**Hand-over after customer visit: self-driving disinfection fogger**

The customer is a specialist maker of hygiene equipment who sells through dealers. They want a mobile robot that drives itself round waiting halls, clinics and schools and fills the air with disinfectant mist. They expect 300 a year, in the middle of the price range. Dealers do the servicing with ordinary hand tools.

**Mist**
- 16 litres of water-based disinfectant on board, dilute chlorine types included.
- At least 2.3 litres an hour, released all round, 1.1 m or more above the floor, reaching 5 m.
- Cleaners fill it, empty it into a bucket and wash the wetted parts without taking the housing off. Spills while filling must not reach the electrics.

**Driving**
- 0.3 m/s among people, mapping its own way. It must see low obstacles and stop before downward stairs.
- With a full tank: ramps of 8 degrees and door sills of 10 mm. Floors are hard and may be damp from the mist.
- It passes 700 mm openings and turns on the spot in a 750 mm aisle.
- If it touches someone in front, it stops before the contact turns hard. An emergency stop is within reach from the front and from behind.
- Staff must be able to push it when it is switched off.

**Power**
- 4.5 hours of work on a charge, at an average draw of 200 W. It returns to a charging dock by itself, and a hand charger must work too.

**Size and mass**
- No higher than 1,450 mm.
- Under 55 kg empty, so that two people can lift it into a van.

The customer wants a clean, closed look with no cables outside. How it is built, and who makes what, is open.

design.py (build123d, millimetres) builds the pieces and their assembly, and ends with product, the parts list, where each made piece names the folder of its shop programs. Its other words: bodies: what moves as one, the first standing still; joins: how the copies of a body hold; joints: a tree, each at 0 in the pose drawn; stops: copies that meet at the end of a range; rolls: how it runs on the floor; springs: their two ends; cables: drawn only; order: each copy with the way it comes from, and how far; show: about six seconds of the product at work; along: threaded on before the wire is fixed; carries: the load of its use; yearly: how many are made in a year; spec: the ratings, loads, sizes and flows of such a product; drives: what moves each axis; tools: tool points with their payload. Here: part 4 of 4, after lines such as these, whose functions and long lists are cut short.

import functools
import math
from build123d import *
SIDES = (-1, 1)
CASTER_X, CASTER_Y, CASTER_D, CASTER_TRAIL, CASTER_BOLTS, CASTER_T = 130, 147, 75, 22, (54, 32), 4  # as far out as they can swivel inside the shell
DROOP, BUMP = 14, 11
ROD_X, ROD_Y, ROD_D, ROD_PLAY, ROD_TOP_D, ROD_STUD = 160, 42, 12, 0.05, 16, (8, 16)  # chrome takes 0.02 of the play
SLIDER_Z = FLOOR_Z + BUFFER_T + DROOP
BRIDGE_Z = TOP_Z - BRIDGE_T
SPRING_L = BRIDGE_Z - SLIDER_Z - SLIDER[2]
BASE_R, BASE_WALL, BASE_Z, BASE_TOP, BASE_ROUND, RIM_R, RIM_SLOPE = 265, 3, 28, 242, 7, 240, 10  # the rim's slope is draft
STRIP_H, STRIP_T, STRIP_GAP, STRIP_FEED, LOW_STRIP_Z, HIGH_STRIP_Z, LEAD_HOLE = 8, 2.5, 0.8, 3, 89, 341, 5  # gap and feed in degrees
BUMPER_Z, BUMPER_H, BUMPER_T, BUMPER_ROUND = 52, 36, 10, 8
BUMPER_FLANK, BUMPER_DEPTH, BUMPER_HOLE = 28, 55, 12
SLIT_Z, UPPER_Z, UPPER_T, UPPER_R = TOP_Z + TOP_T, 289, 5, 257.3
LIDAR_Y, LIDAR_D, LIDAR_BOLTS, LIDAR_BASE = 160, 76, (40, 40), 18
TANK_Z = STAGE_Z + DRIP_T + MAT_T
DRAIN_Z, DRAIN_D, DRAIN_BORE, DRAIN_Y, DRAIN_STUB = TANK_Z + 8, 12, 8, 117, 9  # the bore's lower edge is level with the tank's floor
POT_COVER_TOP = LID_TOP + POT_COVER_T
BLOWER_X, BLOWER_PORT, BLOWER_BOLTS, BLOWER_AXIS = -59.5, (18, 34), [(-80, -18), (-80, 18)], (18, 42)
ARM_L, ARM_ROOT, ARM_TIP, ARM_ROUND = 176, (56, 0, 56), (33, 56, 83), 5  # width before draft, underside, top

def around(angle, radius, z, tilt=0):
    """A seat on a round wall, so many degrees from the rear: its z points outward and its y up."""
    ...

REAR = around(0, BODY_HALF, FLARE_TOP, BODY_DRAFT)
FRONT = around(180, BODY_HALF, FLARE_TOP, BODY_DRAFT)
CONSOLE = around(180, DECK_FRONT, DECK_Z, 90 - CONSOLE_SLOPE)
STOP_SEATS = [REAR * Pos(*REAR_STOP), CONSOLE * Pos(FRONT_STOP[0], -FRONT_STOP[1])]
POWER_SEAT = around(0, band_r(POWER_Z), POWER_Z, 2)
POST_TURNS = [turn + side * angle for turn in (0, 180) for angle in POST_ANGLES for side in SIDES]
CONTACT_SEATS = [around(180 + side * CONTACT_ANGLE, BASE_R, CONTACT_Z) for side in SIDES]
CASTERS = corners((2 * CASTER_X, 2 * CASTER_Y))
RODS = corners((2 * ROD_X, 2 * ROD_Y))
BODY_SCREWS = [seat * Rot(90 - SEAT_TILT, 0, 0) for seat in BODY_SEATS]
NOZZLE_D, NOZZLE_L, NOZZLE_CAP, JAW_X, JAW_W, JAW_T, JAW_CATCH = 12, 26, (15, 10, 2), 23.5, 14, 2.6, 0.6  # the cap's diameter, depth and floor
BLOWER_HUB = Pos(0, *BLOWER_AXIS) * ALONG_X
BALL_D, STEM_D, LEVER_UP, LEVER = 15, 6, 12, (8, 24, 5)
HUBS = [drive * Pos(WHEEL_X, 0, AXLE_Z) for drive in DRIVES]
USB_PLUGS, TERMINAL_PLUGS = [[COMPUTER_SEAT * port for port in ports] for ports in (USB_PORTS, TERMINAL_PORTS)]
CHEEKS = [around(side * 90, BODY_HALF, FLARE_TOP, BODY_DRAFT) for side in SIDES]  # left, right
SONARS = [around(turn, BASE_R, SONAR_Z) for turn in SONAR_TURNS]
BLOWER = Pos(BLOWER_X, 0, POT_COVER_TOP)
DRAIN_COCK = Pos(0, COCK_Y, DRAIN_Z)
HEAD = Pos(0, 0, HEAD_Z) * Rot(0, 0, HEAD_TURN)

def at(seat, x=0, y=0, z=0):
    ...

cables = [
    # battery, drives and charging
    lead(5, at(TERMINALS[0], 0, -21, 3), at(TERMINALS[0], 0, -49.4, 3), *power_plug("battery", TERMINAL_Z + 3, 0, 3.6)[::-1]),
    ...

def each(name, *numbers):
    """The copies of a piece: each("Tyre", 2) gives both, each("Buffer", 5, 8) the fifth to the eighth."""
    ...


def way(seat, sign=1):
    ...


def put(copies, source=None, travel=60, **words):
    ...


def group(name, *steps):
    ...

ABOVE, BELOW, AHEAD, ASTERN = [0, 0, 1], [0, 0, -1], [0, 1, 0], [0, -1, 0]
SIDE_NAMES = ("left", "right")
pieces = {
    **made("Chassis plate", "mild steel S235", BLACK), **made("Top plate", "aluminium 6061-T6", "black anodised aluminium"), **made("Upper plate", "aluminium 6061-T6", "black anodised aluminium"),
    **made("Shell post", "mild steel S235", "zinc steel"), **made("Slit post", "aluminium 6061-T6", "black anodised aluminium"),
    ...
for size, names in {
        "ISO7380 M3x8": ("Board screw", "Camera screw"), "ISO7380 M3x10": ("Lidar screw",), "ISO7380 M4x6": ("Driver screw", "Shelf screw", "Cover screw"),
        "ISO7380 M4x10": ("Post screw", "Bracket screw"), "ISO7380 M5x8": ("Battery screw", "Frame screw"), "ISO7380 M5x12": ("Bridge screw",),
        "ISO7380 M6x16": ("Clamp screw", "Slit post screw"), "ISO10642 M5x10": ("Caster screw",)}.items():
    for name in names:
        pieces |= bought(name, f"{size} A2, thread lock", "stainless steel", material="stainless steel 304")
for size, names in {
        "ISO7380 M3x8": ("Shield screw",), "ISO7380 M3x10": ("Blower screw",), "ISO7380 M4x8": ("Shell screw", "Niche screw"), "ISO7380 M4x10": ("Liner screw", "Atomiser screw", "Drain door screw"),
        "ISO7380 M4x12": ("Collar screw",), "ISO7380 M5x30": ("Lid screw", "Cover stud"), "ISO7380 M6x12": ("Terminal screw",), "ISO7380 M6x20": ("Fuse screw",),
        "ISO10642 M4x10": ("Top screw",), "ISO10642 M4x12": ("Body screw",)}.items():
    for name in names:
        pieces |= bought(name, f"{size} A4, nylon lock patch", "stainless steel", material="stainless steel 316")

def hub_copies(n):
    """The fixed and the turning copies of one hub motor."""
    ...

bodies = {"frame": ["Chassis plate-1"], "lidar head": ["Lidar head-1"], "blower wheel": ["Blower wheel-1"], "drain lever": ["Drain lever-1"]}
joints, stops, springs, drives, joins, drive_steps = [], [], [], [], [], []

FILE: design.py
for n, (side, hub) in enumerate(zip(SIDE_NAMES, HUBS), 1):
    bushes, screws = each("Guide bush", 2 * n + 3, 2 * n + 4) + each("Guide bush", 2 * n - 1, 2 * n), each("Clamp screw", 4 * n - 3, 4 * n)
    bodies[f"{side} slider"] = [f"Slider-{n}", f"Axle clamp-{n}", *bushes, *screws, *hub_copies(n)[0]]
    bodies[f"{side} wheel"] = hub_copies(n)[1]
    joints += [{"name": f"{side} suspension", "type": "slide", "on": "frame", "moves": f"{side} slider", "at": [SIDES[n - 1] * ROD_X, ROD_Y, SLIDER_Z], "axis": ABOVE, "range": [-DROOP, BUMP]},
               {"name": f"{side} wheel", "type": "hinge", "on": f"{side} slider", "moves": f"{side} wheel", "at": list(hub.position), "axis": [-1, 0, 0]}]
    stops += [{"joint": f"{side} suspension", "at": at, "between": [copy, f"Buffer-{2 * n + shift}"]} for at, copy, shift in ((-DROOP, bushes[-1], 0), (BUMP, f"Slider-{n}", 4))]
    springs += [{"copy": f"Spring-{k}", "from": ["frame", [*RODS[k - 1], BRIDGE_Z]], "to": [f"{side} slider", [*RODS[k - 1], BRIDGE_Z - SPRING_L]]} for k in (2 * n - 1, 2 * n)]
    drives.append({"joint": f"{side} wheel", "by": [f"Hub motor stator-{n}", f"Hub motor rotor-{n}"], "rated": 6, "peak": 12, "speed": 1080, "brake": True})
    joins += [[bush, f"Slider-{n}", "glue"] for bush in bushes] + [[f"Axle clamp-{n}", f"Hub motor stator-{n}", "clamp"]]
    drive_steps.append(group(f"{side} drive", put(f"Slider-{n}"), put(bushes[:2], BELOW, 100), put(bushes[2:], BELOW, 70), put(sum(hub_copies(n), []), BELOW, 160),
                             put(f"Axle clamp-{n}", BELOW), put(screws, BELOW)))
for n, (x, y) in enumerate(CASTERS, 1):
    bodies |= {f"caster fork {n}": [f"Caster fork-{n}"], f"caster wheel {n}": [f"Caster wheel-{n}"]}
    joints += [{"name": f"caster swivel {n}", "type": "hinge", "on": "frame", "moves": f"caster fork {n}", "at": [x, y, 70], "axis": ABOVE},
               {"name": f"caster wheel {n}", "type": "hinge", "on": f"caster fork {n}", "moves": f"caster wheel {n}", "at": [x, y - CASTER_TRAIL, CASTER_D / 2], "axis": [-1, 0, 0]}]
joints += [
    {"name": "lidar", "type": "hinge", "on": "frame", "moves": "lidar head", "at": [0, LIDAR_Y, SLIT_Z + LIDAR_BASE + 3], "axis": ABOVE},
    {"name": "blower", "type": "hinge", "on": "frame", "moves": "blower wheel", "at": list((BLOWER * BLOWER_HUB).position), "axis": [1, 0, 0]},
    {"name": "drain", "type": "hinge", "on": "frame", "moves": "drain lever", "at": list(at(DRAIN_COCK, z=LEVER_UP - 2)), "axis": BELOW, "range": [0, 90], "holds_by": ["Drain cock-1", "Drain lever-1"]}]
stops += [{"joint": "drain", "at": angle, "between": ["Drain lever-1", "Drain cock-1"]} for angle in (0, 90)]
drives += [{"joint": "lidar", "by": ["Lidar base-1", "Lidar head-1"], "rated": 0.01, "peak": 0.02, "speed": 3600},
           {"joint": "blower", "by": ["Blower housing-1", "Blower wheel-1"], "rated": 0.01, "peak": 0.015, "speed": 21600}]

STANDOFF_HOSTS = ["Electronics shelf-1"] * 4 + ["Electronics shelf-2"] * 4 + ["Tank frame-1"] * 8
joins += [
    # self-clinching; those in the stainless frames are of the hardened grade
    *[[copy, host, "press"] for copy, host in zip(each("Standoff", 16), STANDOFF_HOSTS)],
    *[[copy, "Tank frame-2", "press"] for copy in each("Camera standoff", 2)],
    # The rivet nuts are set, and hold by a bulge under the wall
    *[[copy, "Tank-1", "press"] for copy in each("Rivet nut", 8)], *[[copy, "Body shell-1", "press"] for copy in each("Deck nut", 4)],
    *[[copy, "Drain niche-1", "press"] for copy in each("Niche insert", 2)],  # set hot
    # rubber that is stretched on or squeezed in
    *[[f"Buffer-{k + n}", f"Guide rod-{k}", "press"] for k in range(1, 5) for n in (0, 4)], ["Pump hose-1", "Riser-1", "press"], ["Pump hose-1", "Pump-1", "press"],
    *[[copy, "Rear base shell-1" if k < 2 else "Front base shell-1", "press"] for k, copy in enumerate(each("Sonar sleeve", 5))],
    ["Stop button cap-1", "Emergency stop button-1", "press"], ["Mast seal-1", "Mast socket-1", "press"], ["Mast-1", "Mast seal-1", "press"],
    ["Overflow valve-1", "Overflow pipe-1", "press"], ["Duct insert-1", "Harness duct-1", "press"], ["Duct seal-1", "Harness duct-1", "press"],
    ["Drain hose-1", "Drain pipe-1", "press"], ["Drain hose-1", "Drain cock-1", "press"], *[[copy, "Drain hose-1", "clamp"] for copy in each("Hose clamp", 2)],
    ["Nozzle cap-1", "Drain cock-1", "press"], ["Lead insert-1", "Tray cover-1", "press"], ["Drain cock-1", "Drain niche-1", "snap"],
    # plugs in their sockets
    *[[copy, "Navigation computer-1", "press"] for copy in each("USB plug", 4) + each("Terminal plug", 2)], ["Body plug-1", "Body socket-1", "press"],
    ["Mist plug-1", "Mist socket-1", "press"], ["Battery plug-1", "Battery-1", "press"],

    ["Drain pipe-1", "Tank-1", "weld"], ["Overflow pipe-1", "Tank-1", "weld"],  # hot-gas welded
    # solvent cement
    ["Mast socket-1", "Tray cover-1", "glue"], ["Filler neck-1", "Tank lid-1", "glue"], ["Riser-1", "Mist tray-1", "glue"],
    ["Mast key-1", "Mast socket-1", "glue"], ["Head floor-1", "Mast-1", "glue"], ["Head cover-1", "Head floor-1", "glue"], ["Down pipe-1", "Tray outlet-1", "glue"],
    ["Tray outlet-1", "Drip tray-1", "glue"],  # bedded in sealant
    # structural adhesive
    ["Filter frame-1", "Body shell-1", "glue"], ["Service socket-1", "Rear base shell-1", "glue"],
    *[[copy, "Filter frame-1" if k < 4 else "Filter door-1", "glue"] for k, copy in enumerate(each("Magnet", 8))],
    *[[f"Magnet-{k}", f"Magnet-{k + 4}", "magnet"] for k in range(1, 5)],
    # adhesive tape, which is not drawn
    *[[copy, "Body shell-1", "glue"] for copy in ("Touch screen-1", "Speaker-1", "Camera window-1", "Body light strip-1", "Deck gasket-1", "Stop legend plate-1", "Spill ring-1", *each("Cable clip", 9))],
    *[[f"Base light strip-{k}", "Rear base shell-1" if k in (1, 4) else "Front base shell-1", "glue"] for k in range(1, 5)],
    ["Safety edge-1", "Front base shell-1", "glue"], ["Rim seal-1", "Upper plate-1", "glue"], ["Duct seal-1", "Upper plate-1", "glue"],
    *[[copy, "Chassis plate-1", "glue"] for copy in each("Floor lamp", 2)], *[[f"Seat washer-{k}", f"Body bracket-{k}", "glue"] for k in range(1, 5)],
    ["Tray gasket-1", "Tray cover-1", "glue"], ["Battery pad-1", "Battery cover-1", "glue"], ["Tank mat-1", "Drip tray-1", "glue"], ["Drip tray-1", "Upper plate-1", "glue"]]

SONAR_STEPS = [put([f"Sonar sleeve-{n}", f"Ultrasonic sensor-{n}"], way(seat)) for n, seat in enumerate(SONARS, 1)]
STRIP_STEPS = [put(f"Base light strip-{k}", way(around(90 * k - 45, 0, 0)), 120) for k in range(1, 5)]
order = [
    put("Chassis plate-1"),
    put(each("Shell post", 8), ABOVE), put(each("Post screw", 16), BELOW), put(each("Floor lamp", 2), BELOW), put(each("Grommet", 2), ABOVE),
    *[put([f"Caster plate-{n}", f"Caster fork-{n}", f"Caster wheel-{n}"], BELOW) for n in range(1, 5)],
    put(each("Caster screw", 16), BELOW, 90), put(each("Cliff sensor", 8), ABOVE), put(each("Sensor nut", 8), BELOW), put(each("Buffer", 4), ABOVE),
    *drive_steps, put(["@left drive"], ABOVE, 240), put(["@right drive"], ABOVE, 240),
    *[step for n in range(1, 5) for step in (group(f"rod {n}", put(f"Guide rod-{n}"), put(f"Buffer-{n + 4}", BELOW, 120)), put([f"@rod {n}"], ABOVE, 180))],
    put(each("Rod nut", 4), BELOW, 90), put(each("Spring", 4), ABOVE, 100), put(each("Spring bridge", 2), ABOVE), put(each("Rod nut", 5, 8), ABOVE),
    group("cover", put("Battery cover-1"), put("Battery pad-1", BELOW, 120)), put(["@cover"], ABOVE, 160), put(each("Cover screw", 4), ABOVE, 150),
    put(["Wheel driver-1", "Mist converter-1"], ABOVE, 160), put(each("Driver screw", 8), ABOVE, 160),
    *[group(name, put(f"Electronics shelf-{n}"), put(each("Standoff", 4 * n - 3, 4 * n), BELOW), put(unit, ABOVE), put(each("Board screw", 4 * n - 3, 4 * n), ABOVE))
      for n, name, unit in ((1, "power shelf", "Power board-1"), (2, "computer shelf", "Navigation computer-1"))],
    put(["@power shelf"], ABOVE, 160), put(["@computer shelf"], ABOVE, 160), put(each("Shelf screw", 8), ABOVE, 160),
    put(each("USB plug", 4), way(USB_PLUGS[0]), 15), put(each("Terminal plug", 2), way(TERMINAL_PLUGS[0]), 15),
    group("battery", put("Battery-1"), put(["Battery fuse-1", "Battery plug-1"], ABOVE), put(["Ring lug-1", "Fuse lug-1"], ABOVE), put("Fuse bush-1", ABOVE), put(["Terminal screw-1", "Fuse screw-1"], ABOVE)),
    put(["@battery"], BELOW, 230), put("Battery tray-1", BELOW, 90), put(each("Battery screw", 4), BELOW, 90),
    group("top", put("Top plate-1"), put(["Lidar base-1", "Lidar head-1"], ABOVE), put(each("Lidar screw", 4), BELOW), put(each("Slit post", 4), ABOVE), put(each("Slit post screw", 4), BELOW)),
    put(["@top"], ABOVE), put(each("Top screw", 8) + each("Bridge screw", 4), ABOVE, 70), put("Slit liner-1", ABOVE), put(each("Liner screw", 4), ABOVE),
    put("Harness duct-1", ABOVE),
    group("stage", put("Upper plate-1"), put("Rim seal-1", in_place="wound"), put("Duct seal-1", BELOW), put(each("Body bracket", 4), ABOVE), put(each("Bracket screw", 8), BELOW), *[put(f"Seat washer-{n}", way(seat)) for n, seat in enumerate(BODY_SCREWS, 1)]),
    put(["@stage"], ABOVE), put(each("Slit post screw", 5, 8), ABOVE, 130), put("Drip tray-1", ABOVE, 130), put("Tank mat-1", ABOVE, 130),
    group("down pipe", put("Tray outlet-1"), put("Down pipe-1", BELOW)), put(["@down pipe"], ABOVE, 380),
    group("drain", put("Drain hose-1"), put("Hose clamp-1", ASTERN, 15), put("Hose clamp-2", [1, 0, 0], 15), put(["Drain cock-1", "Drain lever-1"], [1, 0, 0], 30),
          put("Nozzle cap-1", [1, 0, 0], 15)),
    group("tank", put("Tank-1"), put("Drain pipe-1", AHEAD), put("Overflow pipe-1", BELOW, 290), put("Overflow valve-1", BELOW), put(["@drain"], AHEAD),
          put(each("Rivet nut", 8), ABOVE), put("Lid gasket-1", ABOVE)),
    group("niche", put("Drain niche-1"), put(each("Niche insert", 2), AHEAD)),
    put(["@tank"], ABOVE, 150), put(["@niche"], path=[[0, -14.5, 0], [0, 0, 400]]), put(each("Niche screw", 2), ABOVE),
    group("lid", put("Tank lid-1"), put(["Tank float switch-1", *each("Cover stud", 4)], BELOW), put("Filler neck-1", ABOVE)), put(["@lid"], ABOVE, 380),
    group("rear frame", put("Tank frame-1"), put(each("Standoff", 9, 14), AHEAD), put(each("Standoff", 15, 16), BELOW), put(["Mist board-1", "Body socket-1"], ASTERN),
          put(each("Board spacer", 4) + each("Board screw", 9, 10), ASTERN), put("Mist socket-1", ABOVE), put(each("Board screw", 11, 12), ABOVE)),
    group("front frame", put("Tank frame-2"), put(each("Camera standoff", 2), ASTERN)),
    put(["@rear frame"], ABOVE, 470), put(["@front frame"], ABOVE, 470), put(each("Lid screw", 8), ABOVE, 100), put(each("Frame screw", 4), ABOVE, 470),
    put("Depth camera-1", AHEAD), put(each("Camera screw", 2), AHEAD),
    # With the base and the mist board still open, the leads are drawn through the duct and plugged into both boards.
    put("Duct insert-1", ABOVE), put("Board shield-1", ASTERN), put(each("Shield screw", 4), ASTERN),
    # Each base shell is fitted out at the bench. The front one goes on first, and the rear one, over the power board, once the leads of both are plugged in.
    group("front shell", put("Front base shell-1"),
          *[step for n, seat in enumerate(CONTACT_SEATS, 1) for step in (
              put(f"Charging contact-{n}", way(seat)), *[put(copy, way(seat, -1)) for copy in (f"Contact nut-{2 * n - 1}", f"Ring lug-{n + 1}", f"Contact nut-{2 * n}")])],
          *SONAR_STEPS[2:], *STRIP_STEPS[1:3], put("Safety edge-1", AHEAD, 290)),
    group("rear shell", put("Rear base shell-1"), *SONAR_STEPS[:2], put("Service socket-1", ASTERN), *STRIP_STEPS[::3]),
    put(["@front shell"], AHEAD, 280), put(["@rear shell"], ASTERN, 280),
    *[put(each("Shell screw", 2 * n - 1, 2 * n), way(around(turn, 0, 0))) for n, turn in enumerate(POST_TURNS, 1)],
    group("filter frame", put("Filter frame-1"), put(each("Magnet", 4), way(REAR))),
    group("body", put("Body shell-1"), put(each("Deck nut", 4), ABOVE), put("Deck gasket-1", ABOVE), put("Spill ring-1", BELOW, 500), put("Body light strip-1", in_place="wound"),
          put(each("Cable clip", 5), way(REAR, -1)), *[put(each("Cable clip", n, n + 1), way(cheek, -1)) for n, cheek in zip((6, 8), CHEEKS)],
          put("Stop legend plate-1", way(STOP_SEATS[0])), *[put(f"Emergency stop button-{n}", way(seat)) for n, seat in enumerate(STOP_SEATS, 1)], put("Power button-1", way(POWER_SEAT)),
          *[put(f"Button nut-{n}", way(seat, -1), 50) for n, seat in enumerate([*STOP_SEATS, POWER_SEAT], 1)], put("Stop button cap-1", way(STOP_SEATS[0])),
          put(["Level lamp-1", "Charging socket-1"], way(REAR)), put(each("Panel nut", 2), way(REAR, -1)), put(["@filter frame"], way(REAR, -1)),
          put(["Speaker-1", "Camera window-1"], way(FRONT, -1)), put(["Touch screen-1", "Brake release button-1"], way(CONSOLE)), put("Release nut-1", way(CONSOLE, -1), 50)),
    put(["@body"], ABOVE, 490), *[put(f"Body screw-{n}", way(seat)) for n, seat in enumerate(BODY_SCREWS, 1)],
    put("Drain door-1", AHEAD), put(each("Drain door screw", 2), AHEAD), put("Body plug-1", ASTERN), put("Air filter-1", way(REAR)),
    group("door", put("Filter door-1"), put(each("Magnet", 5, 8), way(REAR, -1))), put(["@door"], way(REAR)),
    # The mist tray, with atomisers and pump, goes in through the hatch; it comes out the same way for cleaning.
    group("tray", put("Mist tray-1"), put("Tray drain valve-1", BELOW), put("Valve nut-1", ABOVE, 140), put(each("Atomiser", 4), ABOVE, 140), put(each("Atomiser screw", 4), BELOW),
          put("Riser-1", BELOW, 130), put("Pump hose-1", BELOW), put("Pump-1", BELOW)),
    group("tray cover", put("Tray cover-1"), put(["Tray gasket-1", "Tray float switch-1"], BELOW), put("Mast socket-1", ABOVE), put("Lead insert-1", ABOVE, 90), put("Mast key-1", AHEAD), put("Mast seal-1", ABOVE),
          put(["Blower housing-1", "Blower wheel-1"], ABOVE, 90), put(each("Blower screw", 2), ABOVE, 90)),
    put(["@tray"], ABOVE, 490), put(["@tray cover"], ABOVE, 210), put([*each("Knurled nut", 4), "Mist plug-1"], ABOVE, 110),
    group("deck", put("Deck-1"), put("Mast wiper-1", ABOVE), put("Mast collar-1", ABOVE), put(each("Collar screw", 3), BELOW)),
    put(["@deck"], ABOVE), put(each("Deck screw", 4), ABOVE),
    group("cap", put("Filler cap-1"), put("Cap seal-1", BELOW)), put(["@cap"], ABOVE),
    group("mast", put("Mast-1"), put("Head floor-1", ABOVE), put("Head cover-1", ABOVE, 70)), put(["@mast"], ABOVE, 130)]

OUTLET = HEAD * Pos(ARM_L - 6, 0, sum(ARM_TIP[1:]) / 2 - 1.5)
product = {
    "name": "Disinfection spraying mobile robot",
    "yearly": 300,
    "pieces": pieces, "bodies": bodies, "joins": joins, "joints": joints, "stops": stops, "springs": springs, "drives": drives, "cables": cables, "order": order,
    "rolls": {"along": AHEAD, "wheels": [[f"{side} wheel", f"Tyre-{n}"] for n, side in enumerate(SIDE_NAMES, 1)] + [[f"caster wheel {n}", f"Caster wheel-{n}"] for n in range(1, 5)]},
    "tools": [{"on": "Tank-1", "at": [0, 0, TANK_Z + 120], "payload_kg": 16}],
    "carries": [{"on": ["Tank-1"], "newtons": 160}],
    "show": [
        {"light": True, "move": {"lidar": 360, "blower": 720}, "seconds": 1, "steady": True},
        {"move": {"roll": 600, "lidar": 1080, "blower": 2160}, "seconds": 2, "steady": True},
        {"move": {"roll": 750, "left suspension": BUMP, "right suspension": BUMP, "lidar": 1260, "blower": 2520}, "seconds": 0.5, "steady": True},
        {"move": {"roll": 900, "left suspension": 0, "right suspension": 0, "lidar": 1440, "blower": 2880}, "seconds": 0.5, "steady": True},
        {"move": {**{f"caster swivel {n}": 180 for n in range(1, 5)}, "lidar": 1620, "blower": 3240}, "seconds": 0.5},
        {"move": {"roll": 450, "lidar": 2160, "blower": 4320}, "seconds": 1.5, "steady": True}],
    "spec": {"grams": 48400, "size": [2 * BASE_R + STRIP_T + BUMPER_DEPTH, 2 * (BASE_R + BUMPER_T), None], "volts": 25.6, "watts": 200, "run_hours": 4.5,
             "flows": [{"of": "air", "in": [BLOWER_X, 0, POT_COVER_TOP + 2], "out": list(OUTLET.position), "bore": 15},
                       {"of": "water", "in": [0, DRAIN_Y + 3, DRAIN_Z], "out": list(at(DRAIN_COCK, JAW_X)), "open": {"drain": 90}, "shut": {"drain": 0}, "bore": 7}]},
}
